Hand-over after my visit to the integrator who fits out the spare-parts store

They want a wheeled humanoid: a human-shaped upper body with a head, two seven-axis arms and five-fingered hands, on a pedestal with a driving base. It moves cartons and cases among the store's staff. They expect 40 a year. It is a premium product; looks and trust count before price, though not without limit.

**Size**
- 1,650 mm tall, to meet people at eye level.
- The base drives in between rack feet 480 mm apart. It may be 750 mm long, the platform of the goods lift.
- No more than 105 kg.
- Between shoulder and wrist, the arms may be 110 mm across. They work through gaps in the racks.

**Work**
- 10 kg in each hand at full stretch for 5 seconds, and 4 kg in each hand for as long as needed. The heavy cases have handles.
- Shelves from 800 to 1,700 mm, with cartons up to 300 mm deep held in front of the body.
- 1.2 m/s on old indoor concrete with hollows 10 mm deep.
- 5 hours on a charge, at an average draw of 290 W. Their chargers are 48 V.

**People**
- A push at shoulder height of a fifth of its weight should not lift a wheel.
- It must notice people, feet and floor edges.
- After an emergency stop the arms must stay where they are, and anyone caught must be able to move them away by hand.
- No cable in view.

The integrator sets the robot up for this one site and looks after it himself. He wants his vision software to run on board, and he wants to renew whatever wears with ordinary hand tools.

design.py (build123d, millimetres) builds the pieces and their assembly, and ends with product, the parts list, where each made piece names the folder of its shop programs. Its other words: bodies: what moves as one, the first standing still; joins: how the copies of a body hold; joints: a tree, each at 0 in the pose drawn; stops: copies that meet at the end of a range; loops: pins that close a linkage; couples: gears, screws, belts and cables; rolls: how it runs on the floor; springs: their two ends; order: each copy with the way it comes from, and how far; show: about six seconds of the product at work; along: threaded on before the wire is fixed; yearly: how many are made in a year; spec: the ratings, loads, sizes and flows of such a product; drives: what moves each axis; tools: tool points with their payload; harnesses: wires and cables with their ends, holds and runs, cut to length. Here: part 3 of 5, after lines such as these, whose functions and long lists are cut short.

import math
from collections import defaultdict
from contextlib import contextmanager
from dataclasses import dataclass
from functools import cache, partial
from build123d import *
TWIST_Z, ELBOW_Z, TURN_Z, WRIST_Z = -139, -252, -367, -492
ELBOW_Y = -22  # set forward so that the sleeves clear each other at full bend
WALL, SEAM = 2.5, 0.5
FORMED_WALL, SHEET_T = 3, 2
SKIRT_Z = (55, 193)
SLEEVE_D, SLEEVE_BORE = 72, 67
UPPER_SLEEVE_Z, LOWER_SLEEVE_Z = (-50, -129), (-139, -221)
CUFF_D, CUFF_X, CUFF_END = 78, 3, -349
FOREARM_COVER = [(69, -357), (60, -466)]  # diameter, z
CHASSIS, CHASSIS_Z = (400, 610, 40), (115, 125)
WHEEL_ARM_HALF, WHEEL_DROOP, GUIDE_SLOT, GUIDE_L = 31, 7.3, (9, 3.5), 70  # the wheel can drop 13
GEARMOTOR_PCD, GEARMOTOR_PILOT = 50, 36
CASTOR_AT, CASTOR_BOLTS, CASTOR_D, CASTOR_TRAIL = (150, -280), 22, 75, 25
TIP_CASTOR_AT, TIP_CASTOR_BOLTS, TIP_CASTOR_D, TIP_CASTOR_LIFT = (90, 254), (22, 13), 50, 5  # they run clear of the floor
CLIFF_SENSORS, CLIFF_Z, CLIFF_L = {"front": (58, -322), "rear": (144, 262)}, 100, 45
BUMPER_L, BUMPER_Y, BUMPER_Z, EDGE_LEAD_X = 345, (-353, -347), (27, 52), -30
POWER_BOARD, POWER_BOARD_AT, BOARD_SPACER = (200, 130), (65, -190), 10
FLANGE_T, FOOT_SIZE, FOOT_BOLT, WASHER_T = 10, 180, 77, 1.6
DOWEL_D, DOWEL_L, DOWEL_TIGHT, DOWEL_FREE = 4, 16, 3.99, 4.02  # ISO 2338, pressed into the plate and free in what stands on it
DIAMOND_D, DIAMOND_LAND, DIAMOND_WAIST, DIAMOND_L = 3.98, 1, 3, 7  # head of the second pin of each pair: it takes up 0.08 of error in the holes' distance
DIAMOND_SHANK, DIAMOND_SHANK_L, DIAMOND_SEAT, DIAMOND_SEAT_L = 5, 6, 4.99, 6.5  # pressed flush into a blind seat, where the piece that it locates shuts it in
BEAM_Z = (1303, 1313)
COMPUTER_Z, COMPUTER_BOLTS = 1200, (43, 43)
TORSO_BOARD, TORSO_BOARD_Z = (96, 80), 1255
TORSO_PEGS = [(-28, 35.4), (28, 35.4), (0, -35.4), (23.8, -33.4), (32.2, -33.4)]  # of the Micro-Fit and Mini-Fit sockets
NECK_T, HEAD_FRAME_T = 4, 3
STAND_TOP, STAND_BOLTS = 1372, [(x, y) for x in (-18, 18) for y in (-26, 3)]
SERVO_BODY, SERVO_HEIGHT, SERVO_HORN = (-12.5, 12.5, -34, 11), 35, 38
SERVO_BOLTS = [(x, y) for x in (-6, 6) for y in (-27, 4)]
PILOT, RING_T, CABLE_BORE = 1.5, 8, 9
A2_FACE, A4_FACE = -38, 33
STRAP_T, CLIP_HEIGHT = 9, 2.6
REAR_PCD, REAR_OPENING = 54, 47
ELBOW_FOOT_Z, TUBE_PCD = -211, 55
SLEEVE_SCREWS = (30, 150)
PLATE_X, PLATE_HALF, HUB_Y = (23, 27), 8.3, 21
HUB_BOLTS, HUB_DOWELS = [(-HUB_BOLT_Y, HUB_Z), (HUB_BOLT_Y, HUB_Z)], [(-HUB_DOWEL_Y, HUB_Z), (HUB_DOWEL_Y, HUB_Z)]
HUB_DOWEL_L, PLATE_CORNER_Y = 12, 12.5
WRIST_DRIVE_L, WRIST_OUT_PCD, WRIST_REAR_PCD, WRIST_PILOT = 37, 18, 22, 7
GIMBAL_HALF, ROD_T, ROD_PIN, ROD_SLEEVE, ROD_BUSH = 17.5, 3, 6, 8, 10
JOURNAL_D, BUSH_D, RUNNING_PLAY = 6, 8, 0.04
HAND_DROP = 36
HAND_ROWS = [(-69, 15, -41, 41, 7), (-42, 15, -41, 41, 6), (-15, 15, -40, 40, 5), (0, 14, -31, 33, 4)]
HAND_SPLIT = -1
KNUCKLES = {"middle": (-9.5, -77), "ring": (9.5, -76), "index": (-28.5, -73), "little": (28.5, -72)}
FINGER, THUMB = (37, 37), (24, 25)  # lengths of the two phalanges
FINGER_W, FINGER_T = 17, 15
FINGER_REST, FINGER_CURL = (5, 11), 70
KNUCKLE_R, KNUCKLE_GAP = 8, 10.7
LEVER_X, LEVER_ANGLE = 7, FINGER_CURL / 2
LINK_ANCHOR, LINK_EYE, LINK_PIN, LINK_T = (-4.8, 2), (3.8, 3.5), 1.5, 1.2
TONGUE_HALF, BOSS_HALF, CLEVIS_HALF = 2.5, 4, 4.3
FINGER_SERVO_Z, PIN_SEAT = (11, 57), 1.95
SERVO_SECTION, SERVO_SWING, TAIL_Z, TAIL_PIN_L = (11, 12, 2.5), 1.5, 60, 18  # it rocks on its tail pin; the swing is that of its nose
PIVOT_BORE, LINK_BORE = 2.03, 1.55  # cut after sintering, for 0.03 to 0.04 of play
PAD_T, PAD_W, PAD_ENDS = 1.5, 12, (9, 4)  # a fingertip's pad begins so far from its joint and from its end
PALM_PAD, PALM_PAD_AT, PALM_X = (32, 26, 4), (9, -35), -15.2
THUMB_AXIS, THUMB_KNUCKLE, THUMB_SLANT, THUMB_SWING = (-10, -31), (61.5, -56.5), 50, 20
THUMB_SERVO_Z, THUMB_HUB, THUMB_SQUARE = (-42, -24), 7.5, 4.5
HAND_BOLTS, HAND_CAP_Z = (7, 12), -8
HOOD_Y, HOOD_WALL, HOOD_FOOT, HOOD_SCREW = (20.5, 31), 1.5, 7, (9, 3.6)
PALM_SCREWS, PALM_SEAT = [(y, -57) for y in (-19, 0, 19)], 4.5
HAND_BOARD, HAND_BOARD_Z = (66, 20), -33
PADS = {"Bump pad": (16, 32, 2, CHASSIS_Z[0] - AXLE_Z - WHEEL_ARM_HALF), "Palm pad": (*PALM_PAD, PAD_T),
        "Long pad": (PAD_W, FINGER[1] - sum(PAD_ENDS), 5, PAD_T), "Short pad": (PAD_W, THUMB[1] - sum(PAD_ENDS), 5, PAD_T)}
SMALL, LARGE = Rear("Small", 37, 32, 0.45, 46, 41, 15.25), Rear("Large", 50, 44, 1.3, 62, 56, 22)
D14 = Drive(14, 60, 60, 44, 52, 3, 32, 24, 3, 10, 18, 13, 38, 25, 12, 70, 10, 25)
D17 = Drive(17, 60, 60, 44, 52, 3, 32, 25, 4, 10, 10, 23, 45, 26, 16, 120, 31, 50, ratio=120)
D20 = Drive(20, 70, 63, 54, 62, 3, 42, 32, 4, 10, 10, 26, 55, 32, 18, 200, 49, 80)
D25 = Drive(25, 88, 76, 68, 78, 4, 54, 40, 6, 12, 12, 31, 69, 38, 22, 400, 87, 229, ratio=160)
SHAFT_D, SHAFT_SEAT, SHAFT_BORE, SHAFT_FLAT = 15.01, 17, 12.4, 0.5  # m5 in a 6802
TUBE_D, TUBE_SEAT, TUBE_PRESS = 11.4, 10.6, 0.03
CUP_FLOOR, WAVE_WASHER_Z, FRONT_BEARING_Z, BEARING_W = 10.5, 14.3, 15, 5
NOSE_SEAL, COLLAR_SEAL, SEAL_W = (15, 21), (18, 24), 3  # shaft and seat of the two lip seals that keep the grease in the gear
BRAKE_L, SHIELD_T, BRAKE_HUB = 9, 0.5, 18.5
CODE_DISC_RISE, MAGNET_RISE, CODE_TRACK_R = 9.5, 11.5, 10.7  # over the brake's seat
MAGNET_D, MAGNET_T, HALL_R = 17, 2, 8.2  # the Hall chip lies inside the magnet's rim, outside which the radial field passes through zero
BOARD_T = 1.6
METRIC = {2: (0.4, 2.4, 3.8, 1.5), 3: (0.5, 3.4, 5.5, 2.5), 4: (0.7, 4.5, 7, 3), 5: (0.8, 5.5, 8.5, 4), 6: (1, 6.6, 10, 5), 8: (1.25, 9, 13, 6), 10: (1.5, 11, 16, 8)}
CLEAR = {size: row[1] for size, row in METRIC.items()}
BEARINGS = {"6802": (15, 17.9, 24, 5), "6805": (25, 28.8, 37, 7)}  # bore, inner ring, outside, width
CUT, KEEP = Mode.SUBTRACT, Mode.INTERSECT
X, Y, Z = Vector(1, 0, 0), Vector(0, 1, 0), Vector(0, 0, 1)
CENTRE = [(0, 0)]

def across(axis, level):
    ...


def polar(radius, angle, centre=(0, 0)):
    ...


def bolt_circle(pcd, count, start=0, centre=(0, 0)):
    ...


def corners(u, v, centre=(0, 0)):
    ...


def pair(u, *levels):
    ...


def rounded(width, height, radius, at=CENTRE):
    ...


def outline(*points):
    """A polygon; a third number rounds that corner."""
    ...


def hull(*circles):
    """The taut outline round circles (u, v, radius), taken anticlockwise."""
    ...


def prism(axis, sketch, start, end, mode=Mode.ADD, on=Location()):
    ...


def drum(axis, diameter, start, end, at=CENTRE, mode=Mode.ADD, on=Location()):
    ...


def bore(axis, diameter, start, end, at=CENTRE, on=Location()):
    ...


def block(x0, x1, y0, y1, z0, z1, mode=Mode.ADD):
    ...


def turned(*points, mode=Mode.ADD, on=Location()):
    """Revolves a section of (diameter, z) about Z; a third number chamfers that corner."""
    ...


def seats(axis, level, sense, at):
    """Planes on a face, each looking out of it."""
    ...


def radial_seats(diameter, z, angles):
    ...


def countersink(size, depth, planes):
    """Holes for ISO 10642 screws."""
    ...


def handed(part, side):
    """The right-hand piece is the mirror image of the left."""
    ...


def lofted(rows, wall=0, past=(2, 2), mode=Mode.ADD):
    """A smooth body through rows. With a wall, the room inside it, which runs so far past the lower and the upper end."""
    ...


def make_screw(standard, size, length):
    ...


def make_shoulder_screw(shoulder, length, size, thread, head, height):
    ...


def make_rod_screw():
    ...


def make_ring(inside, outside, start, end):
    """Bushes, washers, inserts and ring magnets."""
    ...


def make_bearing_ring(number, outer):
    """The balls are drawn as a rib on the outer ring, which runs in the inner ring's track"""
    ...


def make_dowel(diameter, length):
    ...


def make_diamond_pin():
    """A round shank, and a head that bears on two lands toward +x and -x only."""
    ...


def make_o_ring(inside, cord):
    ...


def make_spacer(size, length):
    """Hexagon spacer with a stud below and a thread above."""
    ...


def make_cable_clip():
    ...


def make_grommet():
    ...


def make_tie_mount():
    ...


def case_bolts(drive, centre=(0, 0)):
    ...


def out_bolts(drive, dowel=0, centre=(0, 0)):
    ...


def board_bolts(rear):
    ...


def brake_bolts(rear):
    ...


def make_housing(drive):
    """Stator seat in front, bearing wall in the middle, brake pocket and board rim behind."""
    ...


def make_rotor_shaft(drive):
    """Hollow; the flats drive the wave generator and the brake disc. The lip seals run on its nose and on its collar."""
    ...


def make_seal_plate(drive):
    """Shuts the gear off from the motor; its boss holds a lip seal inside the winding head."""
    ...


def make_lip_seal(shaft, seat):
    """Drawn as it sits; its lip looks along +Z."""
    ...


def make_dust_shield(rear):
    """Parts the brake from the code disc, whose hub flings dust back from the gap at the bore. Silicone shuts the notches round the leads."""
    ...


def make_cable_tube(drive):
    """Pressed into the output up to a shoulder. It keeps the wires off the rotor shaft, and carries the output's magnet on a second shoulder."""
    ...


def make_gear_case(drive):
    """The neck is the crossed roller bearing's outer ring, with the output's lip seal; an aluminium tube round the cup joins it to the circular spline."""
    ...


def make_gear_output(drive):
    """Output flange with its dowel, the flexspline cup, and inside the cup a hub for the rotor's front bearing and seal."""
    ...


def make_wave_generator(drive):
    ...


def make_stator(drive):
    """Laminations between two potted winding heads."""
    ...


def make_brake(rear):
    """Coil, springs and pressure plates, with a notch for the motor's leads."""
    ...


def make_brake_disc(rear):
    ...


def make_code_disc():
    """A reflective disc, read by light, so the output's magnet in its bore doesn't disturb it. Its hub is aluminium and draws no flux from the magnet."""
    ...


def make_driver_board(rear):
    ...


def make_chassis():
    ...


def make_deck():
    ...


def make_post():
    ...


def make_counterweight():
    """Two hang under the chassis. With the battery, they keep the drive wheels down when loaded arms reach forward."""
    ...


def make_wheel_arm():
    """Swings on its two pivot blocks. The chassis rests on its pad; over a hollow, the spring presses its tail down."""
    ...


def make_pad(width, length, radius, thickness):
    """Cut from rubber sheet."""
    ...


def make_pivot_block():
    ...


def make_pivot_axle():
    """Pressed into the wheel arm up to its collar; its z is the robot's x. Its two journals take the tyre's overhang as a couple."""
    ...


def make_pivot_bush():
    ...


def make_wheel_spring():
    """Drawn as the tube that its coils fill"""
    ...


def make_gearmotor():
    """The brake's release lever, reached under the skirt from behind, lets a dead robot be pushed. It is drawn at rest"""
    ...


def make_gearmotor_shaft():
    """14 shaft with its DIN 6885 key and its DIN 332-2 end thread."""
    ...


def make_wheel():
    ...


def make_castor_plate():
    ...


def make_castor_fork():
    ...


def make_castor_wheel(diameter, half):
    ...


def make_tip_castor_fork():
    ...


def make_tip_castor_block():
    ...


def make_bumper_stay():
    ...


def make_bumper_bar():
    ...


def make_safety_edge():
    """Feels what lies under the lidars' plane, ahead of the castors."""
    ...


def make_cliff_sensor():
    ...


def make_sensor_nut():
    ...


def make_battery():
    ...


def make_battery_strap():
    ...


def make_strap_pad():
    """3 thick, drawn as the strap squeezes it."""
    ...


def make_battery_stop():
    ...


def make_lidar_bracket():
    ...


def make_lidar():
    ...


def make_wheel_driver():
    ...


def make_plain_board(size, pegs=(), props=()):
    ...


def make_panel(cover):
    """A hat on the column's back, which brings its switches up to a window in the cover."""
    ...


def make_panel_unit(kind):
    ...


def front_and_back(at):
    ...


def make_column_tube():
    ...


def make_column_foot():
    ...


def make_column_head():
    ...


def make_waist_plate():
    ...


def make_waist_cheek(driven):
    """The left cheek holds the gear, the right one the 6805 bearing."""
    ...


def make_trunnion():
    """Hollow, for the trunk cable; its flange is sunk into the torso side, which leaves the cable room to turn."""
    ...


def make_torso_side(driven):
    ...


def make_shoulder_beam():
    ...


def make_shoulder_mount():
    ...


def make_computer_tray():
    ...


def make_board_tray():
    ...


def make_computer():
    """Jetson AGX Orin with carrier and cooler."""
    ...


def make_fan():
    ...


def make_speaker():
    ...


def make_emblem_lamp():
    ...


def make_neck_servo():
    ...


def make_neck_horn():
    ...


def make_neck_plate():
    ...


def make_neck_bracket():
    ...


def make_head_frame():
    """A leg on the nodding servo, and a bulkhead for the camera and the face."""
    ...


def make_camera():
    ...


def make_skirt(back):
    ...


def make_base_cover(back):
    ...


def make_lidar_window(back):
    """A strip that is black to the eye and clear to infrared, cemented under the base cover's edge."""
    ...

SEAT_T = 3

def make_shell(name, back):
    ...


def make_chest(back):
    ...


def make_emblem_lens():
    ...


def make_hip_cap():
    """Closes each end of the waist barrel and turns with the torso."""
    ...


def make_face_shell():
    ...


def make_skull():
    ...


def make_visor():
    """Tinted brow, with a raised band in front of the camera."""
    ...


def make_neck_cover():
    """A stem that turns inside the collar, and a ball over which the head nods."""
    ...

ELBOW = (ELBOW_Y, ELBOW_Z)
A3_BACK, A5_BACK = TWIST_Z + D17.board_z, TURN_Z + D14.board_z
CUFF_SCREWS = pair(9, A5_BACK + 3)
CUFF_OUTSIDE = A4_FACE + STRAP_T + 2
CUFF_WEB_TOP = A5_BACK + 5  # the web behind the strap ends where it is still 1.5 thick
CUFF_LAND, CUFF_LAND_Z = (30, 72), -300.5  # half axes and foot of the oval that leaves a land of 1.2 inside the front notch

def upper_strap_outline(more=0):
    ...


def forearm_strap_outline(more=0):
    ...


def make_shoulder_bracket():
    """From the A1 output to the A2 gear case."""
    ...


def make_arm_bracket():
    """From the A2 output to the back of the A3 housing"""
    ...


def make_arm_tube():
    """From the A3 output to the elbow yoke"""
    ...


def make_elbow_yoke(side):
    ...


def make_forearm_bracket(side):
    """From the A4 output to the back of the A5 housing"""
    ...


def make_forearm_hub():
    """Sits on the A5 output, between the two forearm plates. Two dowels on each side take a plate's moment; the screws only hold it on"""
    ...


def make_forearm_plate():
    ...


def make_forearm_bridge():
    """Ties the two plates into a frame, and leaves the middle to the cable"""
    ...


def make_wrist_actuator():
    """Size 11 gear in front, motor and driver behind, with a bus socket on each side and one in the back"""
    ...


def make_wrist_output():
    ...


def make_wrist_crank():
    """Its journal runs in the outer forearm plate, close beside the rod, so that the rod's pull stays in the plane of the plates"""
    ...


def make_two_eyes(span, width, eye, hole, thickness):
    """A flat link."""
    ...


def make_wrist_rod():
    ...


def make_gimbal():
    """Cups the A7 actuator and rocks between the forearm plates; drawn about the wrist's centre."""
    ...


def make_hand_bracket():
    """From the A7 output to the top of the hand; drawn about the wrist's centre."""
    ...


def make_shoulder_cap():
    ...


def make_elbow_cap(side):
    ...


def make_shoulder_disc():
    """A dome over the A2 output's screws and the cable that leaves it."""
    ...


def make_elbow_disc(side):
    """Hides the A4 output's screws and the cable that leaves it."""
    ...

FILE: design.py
def make_upper_sleeve():
    """A tube, with a fairing in front that rises over the arm bracket to the shoulder disc."""
    (top, bottom), front, knee = UPPER_SLEEVE_Z, A2_FACE - STRAP_T - 3, A3_BACK - 4
    with BuildPart() as part:
        drum("Z", SLEEVE_D, top, bottom)
        chamfer(part.edges().filter_by(GeomType.CIRCLE), 1)
        loft([Plane.XY.offset(z) * outline((-half, y, corner), (half, y, corner), (half, -10), (-half, -10))
              for z, half, y, corner in ((-18, 31, front, 5), (knee, 26, front, 5), (bottom + 8, 9, -33, 5))], ruled=True)
        block(-40, 40, A2_FACE + 1, 0, top, 0, CUT)
        bore("Y", D20.case_d + 2 * SEAM, 0, front)
        bore("Z", SLEEVE_BORE, top, bottom)
        prism("Y", upper_strap_outline(0.4), -10, front + 2.6, CUT)
        block(-22.4, 22.4, -10, front + 2.6, A3_BACK, A3_BACK - 2, CUT)
        block(-23.8, 23.8, -10, A2_FACE + 1, top, A3_BACK - 2, CUT)
        loft([Plane.XY.offset(z) * outline((-half, y), (half, y), (half, -10), (-half, -10)) for z, half, y in ((knee + 2, 21, front + 3), (bottom + 14, 7, -31))], mode=CUT)
        countersink(3, 4, radial_seats(SLEEVE_D, A3_BACK + RING_T / 2, SLEEVE_SCREWS))
    return part.part


def make_lower_sleeve():
    top, bottom = LOWER_SLEEVE_Z
    with BuildPart() as part:
        turned((43.6, top), (43.6, top - 2), (SLEEVE_BORE, top - 2), (SLEEVE_BORE, bottom), (SLEEVE_D, bottom, 0.6), (SLEEVE_D, top, 1))
        countersink(3, 4, radial_seats(SLEEVE_D, ELBOW_FOOT_Z - 5, (60, 120)))
    return part.part


def make_cuff(side):
    """Low on the inner side, it sweeps up on the outer side to the elbow disc."""
    outer, centre = A4_FACE + STRAP_T, [(CUFF_X, 0)]
    bent = Pos(0, *ELBOW) * Rot(145, 0, 0) * Pos(0, -ELBOW_Y, 0)
    with BuildPart() as part:
        drum("Z", CUFF_D, CUFF_END, ELBOW_Z - 8, centre)
        loft([Plane.XY.offset(z) * outline((10, front), (x, front, 3), (x, back, 3), (10, back))
              for z, x, front, back in ((ELBOW_Z - 16, CUFF_OUTSIDE, -48, 12), (A5_BACK - 4, CUFF_OUTSIDE, -19, 20), (CUFF_END + 6, 39, -8, 8))], ruled=True)
        prism("Y", outline((-45, -54), (-12, -40, 30), (20, -40, 22), (A4_FACE - 1, -15), (A4_FACE - 1, 7), (-45, 7)), -60, 60, CUT, on=Pos(0, 0, ELBOW_Z))
        with BuildPart(mode=CUT):
            block(0, A4_FACE - 1, -60, 0, A5_BACK + 6, ELBOW_Z)
            block(0, outer, 0, 60, CUFF_WEB_TOP, ELBOW_Z)
            bore("Z", CUFF_D, CUFF_END, ELBOW_Z, centre)
        bore("X", D17.case_d + 3, -50, A4_FACE - 1, [ELBOW])
        bore("X", D17.case_d, 0, 50, [ELBOW])
        block(0, 50, -60, ELBOW_Y, ELBOW_Z - 23, ELBOW_Z, CUT)
        bore("Z", SLEEVE_D + 2, 28, 130, on=bent)  # room for the upper arm at full bend
        with BuildSketch(across("Y", 0)):
            with Locations((CUFF_X / 2, CUFF_LAND_Z + CUFF_LAND[1])):
                Ellipse(*CUFF_LAND)
        extrude(amount=CUFF_D, mode=CUT)
        bore("Z", CUFF_D - 2 * WALL, CUFF_END + 2, ELBOW_Z, centre)
        bore("Z", D14.rear_d + 1, CUFF_END, CUFF_END + 2)
        prism("X", forearm_strap_outline(0.4), 20, outer, CUT)
        block(20, outer, -16.5, 16.5, A5_BACK - 2, ELBOW_Z, CUT)
        block(20, A4_FACE - PILOT + 0.4, -24.2, 0, A5_BACK - 2, ELBOW_Z, CUT)
        countersink(3, 3, seats("X", CUFF_OUTSIDE, 1, CUFF_SCREWS))
    return handed(part.part, side)


def make_forearm_cover():
    (wide, top), (slim, bottom) = FOREARM_COVER
    with BuildPart() as part:
        for sense in (1, -1):  # ribs at the wrist end lead a knock into the forearm plates
            block(-slim, slim, sense * (PLATE_HALF + 0.1), sense * (PLATE_HALF + 3), bottom + 0.5, bottom + 6)
        block(-PLATE_X[0] - 0.5, PLATE_X[0] + 0.5, -slim, slim, bottom, top, CUT)
        drum("Z", slim - 1.5, bottom, top, mode=KEEP)
        turned((wide - 3, top), (slim - 3, bottom), (slim, bottom, 0.5), (wide, top, 0.5))
        drum("Y", 10, HUB_Y, 33, [(0, HUB_BOLTS[0][1])])
        bore("Y", CLEAR[3], HUB_Y, 40, [(0, HUB_BOLTS[0][1])])
        bore("Y", 6.2, HUB_Y + SEAT_T, 40, [(0, HUB_BOLTS[0][1])])
    return part.part


# ---------------------------------------------------------------- Hand
# A digit is drawn about its knuckle: it points down, and +x is its back.

LEVER_Z = LEVER_X * math.tan(math.radians(LEVER_ANGLE))
THUMB_FRAME = Pos(THUMB_KNUCKLE[0], 0, THUMB_KNUCKLE[1]) * Rot(0, -THUMB_SLANT, 0)
TAIL = (LEVER_X, TAIL_Z)
LEVER_EYE = polar(math.hypot(LEVER_X, LEVER_Z), LEVER_ANGLE + FINGER_REST[0])


def phalanx_frames(lengths):
    first = Rot(0, FINGER_REST[0], 0)
    return first, first * Pos(0, 0, -lengths[0]) * Rot(0, FINGER_REST[1] - FINGER_REST[0], 0)


def link_ends(lengths):
    return Vector(LINK_ANCHOR[0], 0, LINK_ANCHOR[1]), (phalanx_frames(lengths)[1] * Pos(LINK_EYE[0], 0, LINK_EYE[1])).position


def knuckle_lug(frame):
    """As wide as the clevis, but for a recess on each side for a link's eye."""
    body = (0, 0, 2.8), (-0.5, KNUCKLE_GAP + 2, 0), (-9, KNUCKLE_GAP + 2, 0)
    prism("Y", hull(*body), -BOSS_HALF, BOSS_HALF, on=frame)
    bore("Y", 4.8, -BOSS_HALF, BOSS_HALF, [LINK_ANCHOR], on=frame)
    prism("Y", hull(*body, (*LINK_ANCHOR, 2.6)), -TONGUE_HALF, TONGUE_HALF, on=frame)
    bore("Y", PIVOT_BORE, -BOSS_HALF, BOSS_HALF, on=frame)
    bore("Y", LINK_BORE, -TONGUE_HALF, TONGUE_HALF, [LINK_ANCHOR], on=frame)


def knuckle_steps(lift=0):
    for y, z in KNUCKLES.values():
        block(-20, 20, y - (9.5 if y > -20 else 20), y + (9.5 if y < 20 else 20), -90, z + KNUCKLE_GAP + lift, CUT)


def servo_pocket(frame, end, opened=0):
    """Room for a digit's servo to rock in, opened so far toward the palm."""
    depth, width, radius = SERVO_SECTION
    loft([frame * (Plane.XY.offset(z) * rounded(depth + 0.6 + swing + opened, width + 0.4, radius, [(LEVER_X + (swing - opened) / 2, 0)]))
          for z, swing in ((KNUCKLE_GAP - 1, SERVO_SWING), (end, 0))], mode=CUT)
    bore("Y", PIN_SEAT, -TAIL_PIN_L / 2, TAIL_PIN_L / 2, [TAIL], on=frame)


def make_hand_back(side):
    """Holds the four finger servos by their tail pins, and carries the flange, the thumb's upper pivot and the foot of the cable hood."""
    front, back = HOOD_Y[0], HOOD_Y[1] - HOOD_WALL
    with BuildPart() as part:
        lofted(HAND_ROWS)
        knuckle_steps()
        block(-20, HAND_SPLIT, -50, 50, -80, HAND_CAP_Z, CUT)
        drum("Z", 11.7, 0, 3)
        drum("Z", 8, HAND_CAP_Z, 0, [THUMB_AXIS])
        bore("Z", PIN_SEAT, HAND_CAP_Z, 0, [THUMB_AXIS])
        prism("Z", outline((-12, front, 2), (12, front, 2), (12, back), (-12, back)), -2, HOOD_FOOT)
        bore("Y", 1.75, back, back - 7, pair(*HOOD_SCREW))
        block(-6, 6, front + HOOD_WALL, back, HOOD_FOOT, -10, CUT)
        prism("X", outline((-34.7, -25), (34.7, -25), (34.7, -14), (31, HAND_CAP_Z), (-31, HAND_CAP_Z), (-34.7, -14)), HAND_SPLIT, HAND_SPLIT + LEVER_X - 2.7, CUT)  # wire bay
        bore("Z", 4, 0, -7, corners(*HAND_BOLTS))
        bore("X", 2.3, HAND_SPLIT, 10, PALM_SCREWS)
        for y, z in KNUCKLES.values():
            servo_pocket(Pos(HAND_SPLIT, y, z), FINGER_SERVO_Z[1] + 0.4, opened=5)
            block(HAND_SPLIT, HAND_SPLIT + LEVER_X + 3, y - 6.2, y + 6.2, z + FINGER_SERVO_Z[1], z + TAIL_Z + 2.8, CUT)
            bore("Y", 2.4, math.copysign(TAIL_PIN_L / 2, y), math.copysign(50, y), [TAIL], on=Pos(HAND_SPLIT, y, z))  # the pin's way in
    return handed(part.part, side)


def make_cable_hood():
    """Goes on from behind, once the hand's lead is plugged into the wrist"""
    (front, back), foot = HOOD_Y, HOOD_FOOT + 0.2
    with BuildPart() as part:
        prism("Y", hull((0, HAND_DROP, 7.5), (-7.5, foot, 0), (7.5, foot, 0)), front, back)
        prism("Y", hull((0, HAND_DROP, 6), (-6, foot, 0), (6, foot, 0)), front, back - HOOD_WALL, CUT)
        prism("Y", outline((-12, 0.3), (12, 0.3), (12, foot, 2), (-12, foot, 2)), back - HOOD_WALL, back)
        bore("Y", 2.5, back - HOOD_WALL, back, pair(*HOOD_SCREW))
    return part.part

def make_palm(side):
    """Carries the knuckles and the thumb's swing servo, and covers the hand board."""
    (x, y), (low, high) = THUMB_AXIS, THUMB_SERVO_Z
    with BuildPart() as part:
        lofted(HAND_ROWS)
        prism("X", rounded(27, 25, 4, [(y + 6.5, (low + high) / 2 - 1)]), x - 6.2, -4)  # ball of the thumb
        prism("X", rounded(*PALM_PAD, [PALM_PAD_AT]), PALM_X, -4)  # seat of the pad
        knuckle_steps()
        with BuildPart(mode=CUT):
            lofted(HAND_ROWS, 1.8)
            knuckle_steps(5)
            block(-20, x + 3.7, -50, y + 16, low - 18, high, CUT)
            bore("X", 9, -20, 0, PALM_SCREWS)
        block(HAND_SPLIT, 20, -50, 50, -80, 0, CUT)
        block(-20, 20, -50, 50, HAND_CAP_Z - 0.3, 5, CUT)
        block(x - 4.25, HAND_SPLIT, y - 4.5, y + 16, low, high, CUT)  # servo pocket
        block(-20, HAND_SPLIT, -50, y + 7, high, 0, CUT)  # the thumb swings here
        bore("X", 3.1, -20, 0, PALM_SCREWS)
        bore("X", 6, -20, HAND_SPLIT - PALM_SEAT, PALM_SCREWS)
        for knuckle in KNUCKLES.values():
            knuckle_lug(Pos(HAND_SPLIT, *knuckle))
    return handed(part.part, side)


def make_thumb_root():
    """Swings between the servo's shaft and a pin in the hand back. Its own linear servo rocks inside it on a tail pin."""
    swing, hub, back = THUMB_FRAME.inverse(), THUMB_SERVO_Z[1] + 0.5, LEVER_X + 7.5
    with BuildPart() as part:
        loft([Plane.XY.offset(z) * rounded(depth, TAIL_PIN_L, 3.5, [(x - depth / 2, 0)]) for z, x, depth in ((KNUCKLE_GAP, back + SERVO_SWING, 24.5), (TAIL_Z + 4.5, back, 15))])
        prism("Z", hull((0, 0, 4.5), (17, 0, 4.5)), hub, hub + THUMB_HUB + 1, on=swing)
        drum("Z", 6, hub, HAND_CAP_Z - 0.3, on=swing)
        knuckle_lug(Location())
        servo_pocket(Location(), TAIL_Z + 10)
        prism("Z", rounded(THUMB_SQUARE + 0.15, THUMB_SQUARE + 0.15, 1), hub, hub + THUMB_HUB - 1, CUT, on=swing)
        bore("Z", PIVOT_BORE, hub, HAND_CAP_Z, on=swing)
    return part.part


def make_phalanx(length):
    """The first phalanx: a forked lever at the knuckle, and a groove for each link."""
    half, pivots = FINGER_W / 2, [(0, 0), (0, -length)]
    with BuildPart() as part:
        prism("Y", hull((*LEVER_EYE, 3.2), (0, 0, KNUCKLE_R), (0, -length, FINGER_T / 2)), -half, half)
        fillet(part.faces().filter_by(Axis.Y).edges(), 1.5)
        for start, end in ((12, -8.5), (-length + 9, -length - 9)):
            block(-12, 12, -CLEVIS_HALF, CLEVIS_HALF, start, end, CUT)
        for side in (1, -1):
            block(-12, 5.5, side * TONGUE_HALF, side * CLEVIS_HALF, 0, -length, CUT)
        bore("Y", PIN_SEAT, -half, half, [*pivots, LEVER_EYE])
    return part.part


def pad_seat(top, bottom):
    """The middle of a flat on a digit's inner side, between two points (x, z)."""
    top, bottom = (Vector(x, 0, z) for x, z in (top, bottom))
    return Plane((top + bottom) / 2, x_dir=Y, z_dir=(top - bottom).cross(Y)).location


def phalanx_seat(length):
    return pad_seat((-KNUCKLE_R, 0), (-FINGER_T / 2, -length))


def fingertip_seat(length):
    return pad_seat((-6.4, -PAD_ENDS[0]), (-4.2, PAD_ENDS[1] - length))


def make_fingertip(length):
    with BuildPart() as part:
        lofted([(-length, 2, -2.5, 2.5, 2), (2 - length, 4.2, -5, 5, 2.2), (7 - length, 6, -7, 7, 2.6), (-14, 7, -8.2, 8.2, 3.5), (-8.3, 7.3, -8.4, 8.4, 4)])
        prism("Z", rounded(FINGER_W, 2 * length, 1), 0, 5, CUT, on=fingertip_seat(length))
        prism("Y", hull((0, 0, 7.4), (-6, -10, 0), (6, -10, 0)), -TONGUE_HALF, TONGUE_HALF)
        drum("Y", 4, -BOSS_HALF, BOSS_HALF)
        bore("Y", PIVOT_BORE, -BOSS_HALF, BOSS_HALF)
        bore("Y", LINK_BORE, -TONGUE_HALF, TONGUE_HALF, [LINK_EYE])
    return part.part


def make_finger_link(lengths):
    """A pair crosses the first phalanx, so that the fingertip curls with it"""
    start, end = link_ends(lengths)
    return make_two_eyes((end - start).length, 1.6, 4, LINK_PIN, LINK_T)


def make_finger_servo():
    """Motor, gear and spindle in line. Hung between two eyes, it takes no side load."""
    half = SERVO_SECTION[1] / 2
    with BuildPart() as part:
        prism("Z", rounded(*SERVO_SECTION, [(LEVER_X, 0)]), *FINGER_SERVO_Z)
        prism("Y", hull((*TAIL, 2.4), (LEVER_X, FINGER_SERVO_Z[1], 2.4)), -half, half)
        bore("Y", 2.02, -half, half, [TAIL])  # eye 2 H9
        bore("Z", 3.1, FINGER_SERVO_Z[0], FINGER_SERVO_Z[0] + 20, [(LEVER_X, 0)])
    return part.part


def make_finger_servo_rod():
    with BuildPart() as part:
        drum("Z", 3, LEVER_Z, FINGER_SERVO_Z[0] + 20, [(LEVER_X, 0)])
        drum("Y", 4.4, -2, 2, [(LEVER_X, LEVER_Z)])
        bore("Y", 2.02, -2, 2, [(LEVER_X, LEVER_Z)])  # eye 2 H9
    return part.part


def make_thumb_servo():
    with BuildPart() as part:
        block(-4.25, 4.25, -4.25, 15.75, *THUMB_SERVO_Z)
        bore("Z", 6.1, THUMB_SERVO_Z[1], THUMB_SERVO_Z[1] - 8)
    return part.part


def make_thumb_servo_shaft():
    top = THUMB_SERVO_Z[1]
    with BuildPart() as part:
        drum("Z", 6, top - 8, top + 0.5)
        prism("Z", rounded(THUMB_SQUARE, THUMB_SQUARE, 1), top, top + THUMB_HUB - 0.5)
    return part.part


def make_hand_board():
    with BuildPart() as part:
        prism("Z", rounded(*HAND_BOARD, 2), 0, 1)
    return part.part


# ---------------------------------------------------------------- Pieces

PIECES, MAKERS = {}, {}
AL6061, AL7075, AL5052, S235 = "aluminium 6061-T6", "aluminium 7075-T6", "aluminium 5052-H32", "mild steel S235"
GUNMETAL, SATIN_BLACK, GLOSS_BLACK, MATT_BLACK, HAND_GREY = "#41484b paint", "#16191c paint", "#050607 paint", "#1a1c1e paint", "#5c6266 paint"
ANODISED = "#1d1f22 anodised aluminium"
SIDES = {"left": 1, "right": -1}


def made(name, material, finish, maker, *sizes):
    PIECES[name] = {"folder": name.lower().replace(" ", "_").replace("-", "_"), "material": material, "finish": finish}
    MAKERS[name] = partial(maker, *sizes)


def bought(name, sold_as, maker, *sizes, **facts):
    PIECES[name] = {"bought": sold_as, **facts}
    MAKERS[name] = partial(maker, *sizes)


def tapped(size, start, end, at=CENTRE, axis="Z", male=False):
    return [{"male": male, "d": size, "pitch": METRIC[size][0], "from": list(across(axis, start).from_local_coords(p)), "to": list(across(axis, end).from_local_coords(p))} for p in at]


def fine_thread(size, end, male=False):
    return [{"male": male, "d": size, "pitch": 1, "from": [0, 0, 0], "to": [0, 0, end]}]


for d in (D14, D17, D20, D25):
    gear = f"strain wave reducer size {d.size}, {d.ratio}:1, long cup, hollow, in a slim case with crossed roller bearing and lip seal"
    motor = f"frameless servo motor {d.stator_d}x{d.stator_l}, 48 V {d.watts} W"
    case_g, output_g, wave_g, stator_g, rotor_g = {14: (190, 80, 20, 45, 10), 17: (205, 85, 32, 95, 22), 20: (300, 145, 50, 165, 50), 25: (610, 260, 85, 330, 105)}[d.size]
    made(f"Housing {d.size}", AL6061, ANODISED, make_housing, d)
    made(f"Rotor shaft {d.size}", "steel C45", "steel", make_rotor_shaft, d)
    made(f"Cable tube {d.size}", AL6061, "aluminium", make_cable_tube, d)
    made(f"Seal plate {d.size}", AL6061, "aluminium", make_seal_plate, d)
    bought(f"Gear case {d.size}", gear, make_gear_case, d, grams=case_g, finish="blackened steel")
    bought(f"Gear output {d.size}", gear, make_gear_output, d, grams=output_g, finish="steel", threads=tapped(d.out_bolt, 0, 9, out_bolts(d)))
    bought(f"Wave generator {d.size}", gear, make_wave_generator, d, grams=wave_g, finish="steel")
    bought(f"Stator {d.size}", motor, make_stator, d, grams=stator_g, finish="copper")
    bought(f"Rotor {d.size}", motor, make_ring, SHAFT_SEAT + 0.04, d.stator_bore - 0.8, *d.stack, grams=rotor_g, finish="nickel")
    bought(f"Housing seal {d.size}", f"ORING {d.stator_d - 1.5}x1", make_o_ring, d.stator_d - 1.5, 1, material="rubber NBR", finish="black rubber")
for r in (SMALL, LARGE):
    brake = f"spring-applied brake {r.brake_d} mm, {r.brake_torque} N m, 24 V 5 W"
    bought(f"{r.name} brake", brake, make_brake, r, grams=40 if r is SMALL else 90, finish="blackened steel")
    bought(f"{r.name} brake disc", brake, make_brake_disc, r, grams=5 if r is SMALL else 12, finish="steel")
    made(f"{r.name} dust shield", "stainless steel 304", "stainless steel", make_dust_shield, r)
    made(f"{r.name} driver board", "FR4", "green", make_driver_board, r)
for name, (shaft, seat) in (("Nose seal", NOSE_SEAL), ("Collar seal", COLLAR_SEAL)):
    bought(name, f"shaft lip seal G {shaft} x {seat} x {SEAL_W}, NBR", make_lip_seal, shaft, seat, material="rubber NBR", grams=1, finish="black rubber")
bought("Motor code disc", "reflective optical encoder disc 26 mm on aluminium hub, absolute, for the iC-PZ2656", make_code_disc, grams=2, finish="chrome")
bought("Output magnet", f"ring magnet {MAGNET_D} x {MAGNET_T} mm, NdFeB N48H, two poles across the diameter, for a 14 bit angle sensor", make_ring, TUBE_SEAT + 0.04, MAGNET_D, 0, MAGNET_T,
       grams=2.1, finish="nickel")
# 1.5 high when free; drawn as a plain ring 0.2 into the bearing that it presses
bought("Wave washer", "wave spring washer 19.5 x 23.7, 30 N", make_ring, 19.5, 23.7, WAVE_WASHER_Z, FRONT_BEARING_Z + 0.2, material="spring steel", grams=0.3, finish="blackened steel", flexible=True)
for number in BEARINGS:
    bought(f"Bearing {number} inner", f"BEARING {number}", make_bearing_ring, number, False)
    bought(f"Bearing {number} outer", f"BEARING {number}", make_bearing_ring, number, True)

made("Chassis", S235, "black paint", make_chassis)
made("Deck", S235, "black paint", make_deck)
made("Counterweight", S235, "black paint", make_counterweight)
made("Post", S235, "zinc steel", make_post)
made("Wheel arm", AL6061, "aluminium", make_wheel_arm)
made("Pivot block", AL6061, "aluminium", make_pivot_block)
made("Pivot axle", "steel C45", "blackened steel", make_pivot_axle)
made("Anti-tip block", AL6061, "aluminium", make_tip_castor_block)
made("Bumper stay", AL6061, ANODISED, make_bumper_stay)
made("Bumper bar", AL6061, ANODISED, make_bumper_bar)
made("Wheel spring", "spring steel", "steel", make_wheel_spring)
made("Battery strap", AL5052, "aluminium", make_battery_strap)
made("Battery stop", AL5052, "aluminium", make_battery_stop)
made("Lidar bracket", AL5052, ANODISED, make_lidar_bracket)
made("Switch panel", AL5052, ANODISED, make_panel, "Column")
made("Stop panel", AL5052, ANODISED, make_panel, "Pelvis")
made("Power board", "FR4", "green", make_plain_board, POWER_BOARD, (), CENTRE)
for name, maker in (("Skirt", make_skirt), ("Base cover", make_base_cover)):
    made(f"{name} front", "ABS", SATIN_BLACK, maker, False)
    made(f"{name} back", "ABS", SATIN_BLACK, maker, True)
made("Lidar window front", "acrylic", "#0a0c0e plastic", make_lidar_window, False)
made("Lidar window back", "acrylic", "#0a0c0e plastic", make_lidar_window, True)
GEARMOTOR = "servo gearmotor 48 V 250 W, planetary 15:1, with absolute BiSS encoder and spring-applied brake with latching hand release"
CASTOR, TIP_CASTOR = "swivel castor 75 mm, polyurethane, 100 kg", "fixed castor 50 mm, polyamide, 100 kg"
bought("Gearmotor", GEARMOTOR, make_gearmotor, grams=1900, finish="black paint", threads=tapped(5, 0, -12, bolt_circle(GEARMOTOR_PCD, 4, 45)))
bought("Gearmotor shaft", GEARMOTOR, make_gearmotor_shaft, grams=105, finish="steel", threads=tapped(5, 50.8, 38.3))
bought("Drive wheel", "drive wheel 160 x 36, polyurethane on aluminium, 14 bore with keyway", make_wheel, grams=800, finish="black plastic")
bought("Wheel washer", "large washer 5.3 x 20 x 2", make_ring, 5.3, 20, 0, 2, grams=4.6, finish="zinc steel")
bought("Washer M8", "ISO7089 M8", make_ring, 8.4, 16, 0, WASHER_T)
bought("Strap pad", "adhesive EPDM foam pad 30 x 30 x 3", make_strap_pad, material="foam", grams=0.4, finish="black rubber")
bought("Pivot bush", "flanged PTFE-lined steel bush 12 x 14 x 17", make_pivot_bush, grams=6.5, finish="bronze")
bought("Castor plate", CASTOR, make_castor_plate, grams=190, finish="blackened steel")
bought("Castor fork", CASTOR, make_castor_fork, grams=190, finish="blackened steel")
bought("Castor wheel", CASTOR, make_castor_wheel, CASTOR_D, 12.8, grams=160, finish="black plastic")
bought("Anti-tip fork", TIP_CASTOR, make_tip_castor_fork, grams=125, finish="blackened steel")
bought("Anti-tip wheel", TIP_CASTOR, make_castor_wheel, TIP_CASTOR_D, 9.8, grams=42, finish="black plastic")
bought("Battery", "lithium battery pack 48 V 42 Ah with BMS protection, thermistor, 30 A fuse and charge gauge on CAN", make_battery, grams=16800, finish="#24466e plastic")
bought("Lidar", "2D lidar sensor 360 degrees, 905 nm, multi-echo, 12 V 3 W, CAN", make_lidar, grams=150, finish="black plastic", threads=tapped(3, 0, 8, pair(20, 0)))
bought("Cliff sensor", "optical sensor M12 x 1 with background suppression, 150 mm, NPN, 12 V 0.3 W", make_cliff_sensor, grams=20, finish="nickel", threads=fine_thread(12, CLIFF_L, male=True))
bought("Sensor nut", "thin nut M12 x 1", make_sensor_nut, material="brass C360", finish="nickel", threads=fine_thread(12, 4))
bought("Safety edge", f"self-adhesive safety edge switch 25 x 20 x {BUMPER_L}, with 8k2 end resistor", make_safety_edge, material="rubber EPDM", grams=95, finish="black rubber")
bought("Wheel driver", "two-channel servo drive 48 V 2 x 10 A with BiSS inputs, brake outputs and CAN", make_wheel_driver, grams=400, finish="aluminium")
PANEL_THREAD = fine_thread(22, -12, male=True)
bought("Panel nut", "ring nut M22 x 1", make_ring, 22, 29, -5, 0, grams=3, finish="black plastic", threads=fine_thread(22, -5))
bought("Stop button", "emergency stop button 22 mm, two NC contacts, 60 V 2 A", make_panel_unit, "Stop button", grams=60, finish="red plastic", threads=PANEL_THREAD)
bought("Release button", "momentary push button 22 mm, one NO contact, 60 V DC 4 A", make_panel_unit, "Release button", grams=35, finish="black plastic", threads=PANEL_THREAD)
bought("Main switch", "rotary main switch 22 mm, 60 V DC 32 A", make_panel_unit, "Main switch", grams=60, finish="black plastic", threads=PANEL_THREAD)
bought("Charging socket", "charging socket 22 mm, 60 V 10 A, with a pilot contact that the plug bridges to minus", make_panel_unit, "Charging socket", grams=30, finish="black plastic", threads=PANEL_THREAD)
bought("Spring guide screw", f"shoulder screw 8 x {GUIDE_L}, M6", make_shoulder_screw, 8, GUIDE_L, 6, 11, 13, 5.5, material="alloy steel 42CrMo4", finish="blackened steel",
       threads=tapped(6, -GUIDE_L, -GUIDE_L - 11, male=True))
SKIRT_SPACER = SKIRT_Z[1] - FORMED_WALL - CHASSIS_Z[1]
for name, size, length in (("Skirt spacer", 5, SKIRT_SPACER), ("Board spacer", 3, BOARD_SPACER), ("Neck spacer", 4, STAND_TOP - NECK_T - BEAM_Z[1])):
    bought(name, f"hexagon spacer M{size} x {length}, male and female", make_spacer, size, length, material="brass C360", finish="brass",
           threads=tapped(size, 0, -size - 2, male=True) + tapped(size, length, length - 2 * size - 1))
bought("Cable clip", "adhesive cable clip for 3.5 mm", make_cable_clip, material="PA6", finish="black plastic")
bought("Grommet", "split strain relief grommet, 10 hole, 1.6 panel, 3 bore", make_grommet, material="silicone", finish="black rubber")
bought("Tie mount", "adhesive cable tie mount 12 x 12", make_tie_mount, material="PA6", finish="black plastic")

bought("Dowel", f"ISO2338 {DOWEL_D}x{DOWEL_L}", make_dowel, DOWEL_D, DOWEL_L)
bought("Diamond pin", f"hardened diamond locating pin, head {DIAMOND_D} x {DIAMOND_L}, shank {DIAMOND_SHANK} m6 x {DIAMOND_SHANK_L}", make_diamond_pin, grams=1.3, finish="steel")
made("Column tube", AL6061, "aluminium", make_column_tube)
made("Column foot", AL6061, "aluminium", make_column_foot)
made("Column head", AL6061, "aluminium", make_column_head)
made("Waist plate", AL6061, "aluminium", make_waist_plate)
made("Gear cheek", AL7075, ANODISED, make_waist_cheek, True)
made("Bearing cheek", AL7075, ANODISED, make_waist_cheek, False)
made("Trunnion", "steel C45", "blackened steel", make_trunnion)
made("Left torso side", AL6061, ANODISED, make_torso_side, True)
made("Right torso side", AL6061, ANODISED, make_torso_side, False)
made("Shoulder beam", AL6061, "aluminium", make_shoulder_beam)
made("Shoulder mount", AL7075, ANODISED, make_shoulder_mount)
made("Computer tray", AL5052, "aluminium", make_computer_tray)
made("Board tray", AL5052, "aluminium", make_board_tray)
made("Torso board", "FR4", "green", make_plain_board, TORSO_BOARD, TORSO_PEGS)
bought("Computer", "Jetson AGX Orin computer with carrier, three CAN ports, wireless card and cooler, 19 V 60 W", make_computer, grams=870, finish="aluminium", threads=tapped(3, 0, 8, corners(*COMPUTER_BOLTS)))
bought("Fan", "fan 50 x 10, 12 V 1 W", make_fan, grams=18, finish="black plastic")
bought("Speaker", "speaker 36 mm, 4 ohm 3 W", make_speaker, grams=25, finish="black plastic")
bought("Emblem lamp", "LED lamp module with reflector, 12 V 1 W", make_emblem_lamp, grams=12, finish="white plastic")
for name, finish in (("Column", SATIN_BLACK), ("Pelvis", GLOSS_BLACK), ("Belly", GUNMETAL)):
    made(f"{name} front", "PA12", finish, make_shell, name, False)
    made(f"{name} back", "PA12", finish, make_shell, name, True)
made("Chest front", "PA12", GUNMETAL, make_chest, False)
made("Chest back", "PA12", GUNMETAL, make_chest, True)
made("Emblem lens", "acrylic", "#c8306e plastic", make_emblem_lens)  # translucent; the finish gives only its colour
made("Hip cap", "PA12", GLOSS_BLACK, make_hip_cap)

made("Neck plate", AL5052, "aluminium", make_neck_plate)
made("Neck bracket", AL7075, "aluminium", make_neck_bracket)
made("Head frame", AL5052, "aluminium", make_head_frame)
made("Neck cover", "PA12", GUNMETAL, make_neck_cover)
made("Face shell", "PA12", GUNMETAL, make_face_shell)
made("Skull", "PA12", GUNMETAL, make_skull)
made("Visor", "resin", "#0a0e12 plastic", make_visor)  # smoked but clear to the camera; the finish gives only its colour
NECK_SERVO = "bus servo 12 V, 3 N m, spur gears 250:1, ball bearings, 12 bit absolute encoder"
bought("Neck servo", NECK_SERVO, make_neck_servo, grams=72, finish="black plastic", threads=tapped(3, 0, 6, SERVO_BOLTS))
bought("Neck servo horn", NECK_SERVO, make_neck_horn, grams=8, finish="steel", threads=tapped(2, SERVO_HORN, SERVO_HEIGHT + 0.1, bolt_circle(14, 4, 45)))
bought("Camera", "stereo depth camera with IMU and microphones, USB 5 V 3 W", make_camera, grams=75, finish="aluminium", threads=tapped(3, 0, -6, pair(22.5, 0), "Y"))

made("Shoulder bracket", AL7075, ANODISED, make_shoulder_bracket)
made("Arm bracket", AL7075, ANODISED, make_arm_bracket)
made("Arm tube", AL6061, ANODISED, make_arm_tube)
made("Forearm hub", AL7075, ANODISED, make_forearm_hub)
bought("Hub dowel", f"hardened dowel pin {DOWEL_D} m6 x {HUB_DOWEL_L}, ISO 8734", make_dowel, DOWEL_D, HUB_DOWEL_L, grams=1.2, finish="steel")
made("Forearm plate", AL7075, "aluminium", make_forearm_plate)
made("Forearm bridge", AL7075, "aluminium", make_forearm_bridge)
# Wrapped bushes are drawn with the bore that they have once pressed in.
bought("Wrist bush", "PTFE-lined steel bush 6 x 8 x 4", make_ring, JOURNAL_D, BUSH_D + 0.03, 0, 4, grams=0.7, finish="bronze")
bought("Rod bush", "PTFE-lined steel bush 8 x 10 x 3", make_ring, ROD_SLEEVE, ROD_BUSH + 0.03, 0, ROD_T, grams=0.7, finish="bronze")
bought("Rod sleeve", "hardened and ground spacer sleeve 6 x 8 x 3.2", make_ring, ROD_PIN, ROD_SLEEVE - RUNNING_PLAY, 0, ROD_T + 0.2, material="bearing steel 100Cr6", finish="steel")
bought("Rod screw", "wafer head screw M4 x 5 with locking patch", make_rod_screw, material="alloy steel 42CrMo4", finish="blackened steel", threads=tapped(4, 0, -5, male=True))
bought("Wrist pilot", "ground pin 7 f7 x 7", make_dowel, WRIST_PILOT - 0.03, 7, grams=2, finish="blackened steel")
made("Wrist crank", AL7075, "aluminium", make_wrist_crank)
made("Wrist rod", "stainless steel 304", "stainless steel", make_wrist_rod)
made("Gimbal", AL7075, "aluminium", make_gimbal)
made("Hand bracket", AL7075, ANODISED, make_hand_bracket)
made("Shoulder cap", "PA12", MATT_BLACK, make_shoulder_cap)
made("Shoulder disc", "PA12", MATT_BLACK, make_shoulder_disc)
made("Upper sleeve", "PA12", GUNMETAL, make_upper_sleeve)
made("Lower sleeve", "PA12", GUNMETAL, make_lower_sleeve)
made("Forearm cover", "PA12", GUNMETAL, make_forearm_cover)
for hand, side in SIDES.items():
    made(f"{hand.title()} elbow yoke", AL7075, ANODISED, make_elbow_yoke, side)
    made(f"{hand.title()} forearm bracket", AL7075, ANODISED, make_forearm_bracket, side)
    made(f"{hand.title()} elbow cap", "PA12", MATT_BLACK, make_elbow_cap, side)
    made(f"{hand.title()} elbow disc", "PA12", MATT_BLACK, make_elbow_disc, side)
    made(f"{hand.title()} cuff", "PA12", GUNMETAL, make_cuff, side)
    made(f"{hand.title()} hand back", "PA12", HAND_GREY, make_hand_back, side)
    made(f"{hand.title()} palm", "PA12", MATT_BLACK, make_palm, side)
WRIST_ACTUATOR = "servo actuator 48 V 40 W, size 11 strain wave gear 100:1, with crossed roller bearing, spring-applied pin brake, driver and absolute encoder"
FINGER_SERVO = "micro linear servo actuator 12 V 0.6 A, 10 mm stroke, 150 N, 15 mm/s unloaded, self-locking up to 220 N, eye at each end"
THUMB_SERVO = "micro bus servo 12 V, 0.8 N m, square shaft"
bought("Wrist actuator", WRIST_ACTUATOR, make_wrist_actuator, grams=170, finish="steel", threads=tapped(3, WRIST_DRIVE_L, WRIST_DRIVE_L - 7, bolt_circle(WRIST_REAR_PCD, 4, 45)))
bought("Wrist actuator output", WRIST_ACTUATOR, make_wrist_output, grams=35, finish="steel", threads=tapped(3, 0, 7.5, bolt_circle(WRIST_OUT_PCD, 4, 45)))
made("Thumb root", "PA12", HAND_GREY, make_thumb_root)
made("Cable hood", "PA12", HAND_GREY, make_cable_hood)
made("Hand board", "FR4", "green", make_hand_board)
for name, lengths in (("Finger", FINGER), ("Thumb", THUMB)):
    made(f"{name} phalanx", "PA12", HAND_GREY, make_phalanx, lengths[0])
    made(f"{name} tip", "PA12", HAND_GREY, make_fingertip, lengths[1])
    made(f"{name} link", "stainless steel 304", "stainless steel", make_finger_link, lengths)
for name, sizes in PADS.items():
    made(name, "rubber NBR", "black rubber", make_pad, *sizes)
bought("Finger servo", FINGER_SERVO, make_finger_servo, grams=19, finish="aluminium")
bought("Finger servo rod", FINGER_SERVO, make_finger_servo_rod, grams=2, finish="steel")
bought("Thumb servo", THUMB_SERVO, make_thumb_servo, grams=12, finish="black plastic")
bought("Thumb servo shaft", THUMB_SERVO, make_thumb_servo_shaft, grams=2, finish="steel")
bought("Finger pin", "hardened hinge pin 2 x 16, knurled at one end", make_dowel, 2, 16, grams=0.4, finish="steel")  # the 2.2 knurl is drawn smooth
bought("Tail pin", f"hardened hinge pin 2 x {TAIL_PIN_L}, knurled at one end", make_dowel, 2, TAIL_PIN_L, grams=0.4, finish="steel")
bought("Link pin", "hardened dowel pin 1.5 m6 x 8", make_dowel, LINK_PIN + 0.01, 2 * BOSS_HALF, grams=0.1, finish="steel")
bought("Hand insert", "INSERT M3x6", make_ring, 3, 4, -6, 0)


# ---------------------------------------------------------------- Places, joints and order of assembly

PLACES, BODIES = defaultdict(list), defaultdict(list, base=[])
JOINS, JOINTS, LOOPS, COUPLES, DRIVES, STOPS, SPRINGS, TOOLS, WHEELS = ([] for _ in range(9))
ORDER = []
BENCHES = [ORDER]
FITTED = {}  # what the wiring plugs into, by its role


@dataclass(frozen=True)
class Site:
    """A local frame in the product; on the right side, x counts the other way."""

    place: Location
    side: int = 1

    def way(self, direction):
        x, y, z = direction
        return (Rot(*self.place.orientation) * Pos(self.side * x, y, z)).position

    def point(self, position):
        return self.place.position + self.way(position)

    def frame(self, origin=(0, 0, 0), z=Z, x=X):
        return Plane(self.point(origin), x_dir=self.way(x), z_dir=self.way(z)).location

    def on(self, planes):
        return [Plane(self.point(plane.origin), z_dir=self.way(plane.z_dir)).location for plane in planes]

    def seats(self, *face):
        return self.on(seats(*face))


WORLD = Site(Location())


def site_of(copy):
    name, _, number = copy.rpartition("-")
    return Site(PLACES[name][int(number) - 1])


def place(name, body, location):
    PLACES[name].append(location)
    BODIES[body].append(f"{name}-{len(PLACES[name])}")
    return BODIES[body][-1]


def step(copies, way=None, travel=60):
    BENCHES[-1].append({"put": list(copies), **({} if way is None else {"from": list(way), "travel": travel})})
    return copies


def fit(name, body, location=Location(), way=None, travel=60):
    return step([place(name, body, location)], way, travel)[0]


def fit_along(copy, *moves):
    BENCHES[-1].append({"put": [copy], "path": [list(move) for move in moves]})
    return copy


def fit_unit(parts, location, way=None, travel=60):
    return step([place(name, body, location) for name, body in parts.items()], way, travel)


@contextmanager
def bench(name):
    """What is fitted inside this block is built aside as a group."""
    BENCHES.append([])
    yield "@" + name
    ORDER.append({"group": name, "steps": BENCHES.pop()})


def drive_in(name, body, locations, travel):
    return [fit(name, body, location, Site(location).way(Z), travel) for location in locations]


def screws(kind, size, length, body, locations, well=10):
    """Metric screws go in with medium threadlocker, or with a nylon patch where they touch ABS."""
    standard = {"Cap": "ISO4762", "Button": "ISO7380", "Countersunk": "ISO10642", "Tapping": "TAPPING"}[kind]
    thread = f"{size}x{length}" if kind == "Tapping" else f"M{size}x{length}"
    bought(f"{kind} screw {thread}", f"{standard} {thread}", make_screw, standard, size, length, finish="blackened steel")
    return drive_in(f"{kind} screw {thread}", body, locations, length + well)

def bearing(number, outer_body, inner_body, location, way, travel=60):
    return fit_unit({f"Bearing {number} outer": outer_body, f"Bearing {number} inner": inner_body}, location, way, travel)


def hinge(name, on, moves, at, axis, span=None, **more):
    JOINTS.append({"name": name, "type": "hinge", "on": on, "moves": moves, "at": list(at), "axis": list(axis), **({"range": list(span)} if span else {}), **more})


def joint_drive(name, drive, parent, child, frame, dowel, axis, span, speed, capped=False):
    """Builds one drive on the bench and lists its joint. Under a cap, the cap's screws hold the board."""
    size, rear, site, rotor = drive.size, drive.rear, Site(frame), f"{name} rotor"
    back, front = site.way(Z), site.way(-Z)
    out_frame = Plane(frame.position, x_dir=dowel, z_dir=back).location
    with bench(f"{name} seal") as seal_group:
        plate = fit(f"Seal plate {size}", parent, frame * Pos(0, 0, drive.gear_end))
        collar_seal = fit("Collar seal", parent, site.frame((0, 0, drive.gear_end + SEAL_W + 0.2), -Z), back, 10)
    with bench(f"{name} shaft") as shaft_group:
        shaft = fit(f"Rotor shaft {size}", rotor, frame)
        magnets = fit(f"Rotor {size}", rotor, frame, back)
        step([seal_group], front)
        wave = fit(f"Wave generator {size}", rotor, frame, front)
        _, front_inner = bearing("6802", child, rotor, frame * Pos(0, 0, FRONT_BEARING_Z), front)
        rear_outer, rear_inner = bearing("6802", parent, rotor, frame * Pos(0, 0, drive.wall_z), back)
    with bench(f"{name} gear") as gear_group:
        case, output = step([place(f"Gear case {size}", parent, frame), place(f"Gear output {size}", child, out_frame)])
        tube = fit(f"Cable tube {size}", child, frame, back)
        fit(f"Housing seal {size}", parent, frame * Pos(0, 0, drive.gear_end + 1.9), back)
        nose_seal = fit("Nose seal", child, frame * Pos(0, 0, CUP_FLOOR), back, 90)
        fit("Wave washer", child, frame, back, 90)
    with bench(f"{name} drive") as group:  # the rear bearing is bonded against its shoulder; the front one floats on the wave washer
        housing = fit(f"Housing {size}", parent, frame)
        stator = fit(f"Stator {size}", parent, frame, front)
        step([shaft_group], front, 80)
        step([gear_group], front, 100)
        brake, disc = fit_unit({f"{rear.name} brake": parent, f"{rear.name} brake disc": rotor}, frame * Pos(0, 0, drive.brake_z), back)
        fit(f"{rear.name} dust shield", parent, frame * Pos(0, 0, drive.brake_z + BRAKE_L), back)
        screws("Cap", 2, 14, parent, site.seats("Z", drive.brake_z + BRAKE_L + SHIELD_T, 1, brake_bolts(rear)))
        # The disc commutates the motor and gives the fine angle; the magnet only tells which turn of the rotor it is.
        motor_ring = fit("Motor code disc", rotor, frame * Pos(0, 0, drive.brake_z + CODE_DISC_RISE), back)
        output_ring = fit("Output magnet", child, frame * Pos(0, 0, drive.brake_z + MAGNET_RISE), back)
        board = fit(f"{rear.name} driver board", parent, frame * Pos(0, 0, drive.board_z), back)
        grommet = fit("Grommet", parent, frame * Pos(0, 0, drive.board_z), back, 20)
        if not capped:
            screws("Cap", 2, 6, parent, site.seats("Z", drive.board_z + BOARD_T, 1, board_bolts(rear)))
    JOINS.extend([[stator, housing, "glue"], [magnets, shaft, "glue"], [wave, shaft, "glue"], [tube, output, "press"], [motor_ring, shaft, "glue"], [output_ring, tube, "glue"],
                  [rear_outer, housing, "glue"], [front_inner, shaft, "press"], [rear_inner, shaft, "press"],
                  [plate, case, "glue"], [collar_seal, plate, "press"], [nose_seal, output, "press"], [grommet, board, "snap"]])
    hinge(name, parent, child, frame.position, axis, span)
    hinge(rotor, parent, rotor, frame.position, axis)
    COUPLES.append({"follows": rotor, "drive": name, "ratio": -drive.ratio, "between": [wave, output], "unit": True})
    DRIVES.append({"joint": name, "by": [stator, magnets], "rated": drive.rated, "peak": drive.peak, "speed": speed, "brake": True})
    FITTED[name] = {"drive": drive, "site": site, "out": Site(out_frame), "parent": parent, "child": child, "board": board, "stator": stator, "brake": brake, "grommet": grommet}
    return group


def case_screws(name, ringed=True):
    """The same screws hold the gear to its housing, and both to the ring of a link."""
    drive, site = FITTED[name]["drive"], FITTED[name]["site"]
    seat = drive.case_bolt + 2.5 if ringed else drive.neck
    screws("Cap", drive.case_bolt, 5 * math.ceil((drive.gear_end - seat + 5.5) / 5), FITTED[name]["parent"], site.seats("Z", seat, -1, case_bolts(drive)))


def output_screws(name, floor=4):
    drive = FITTED[name]["drive"]
    screws("Cap", drive.out_bolt, 16 if drive is D25 else 10, FITTED[name]["child"], FITTED[name]["out"].seats("Z", -floor, -1, out_bolts(drive)))


def rear_screws(name):
    joint = FITTED[name]
    screws("Cap", 3, 14, joint["parent"], joint["site"].seats("Z", joint["drive"].board_z + RING_T, 1, bolt_circle(REAR_PCD, 6, 30)))


def cap_screws(name):
    joint = FITTED[name]
    screws("Cap", 2, 8, joint["parent"], joint["site"].seats("Z", joint["drive"].board_z + BOARD_T + 2, 1, board_bolts(joint["drive"].rear)), well=16)


def spaced_board(name, holes, body, frame):
    """A board on spacers; frame lies on the face that carries them."""
    site = Site(frame)
    drive_in("Board spacer", body, site.seats("Z", 0, 1, holes), 20)
    FITTED[name] = fit(name, body, frame * Pos(0, 0, BOARD_SPACER), site.way(Z))
    screws("Cap", 3, 6, body, site.seats("Z", BOARD_SPACER + BOARD_T, 1, holes))


def dowels(plate, body, level, sense, at, proud=DOWEL_L / 2):
    """Each piece stands on a round dowel in front and a diamond pin behind, whose lands lie across the line between the two."""
    front, back = front_and_back(at)
    pins = drive_in("Dowel", body, WORLD.seats("Z", level + sense * (proud - DOWEL_L), sense, front), 20)
    pins += drive_in("Diamond pin", body, [WORLD.frame((*p, level), Z * sense) for p in back], 20)
    JOINS.extend([pin, plate, "press"] for pin in pins)


def stick(role, carrier, body, at, out, run, name="Tie mount"):
    FITTED[role] = fit(name, body, Plane(at, x_dir=run, z_dir=out).location, out, 15)
    JOINS.append([FITTED[role], carrier, "glue"])
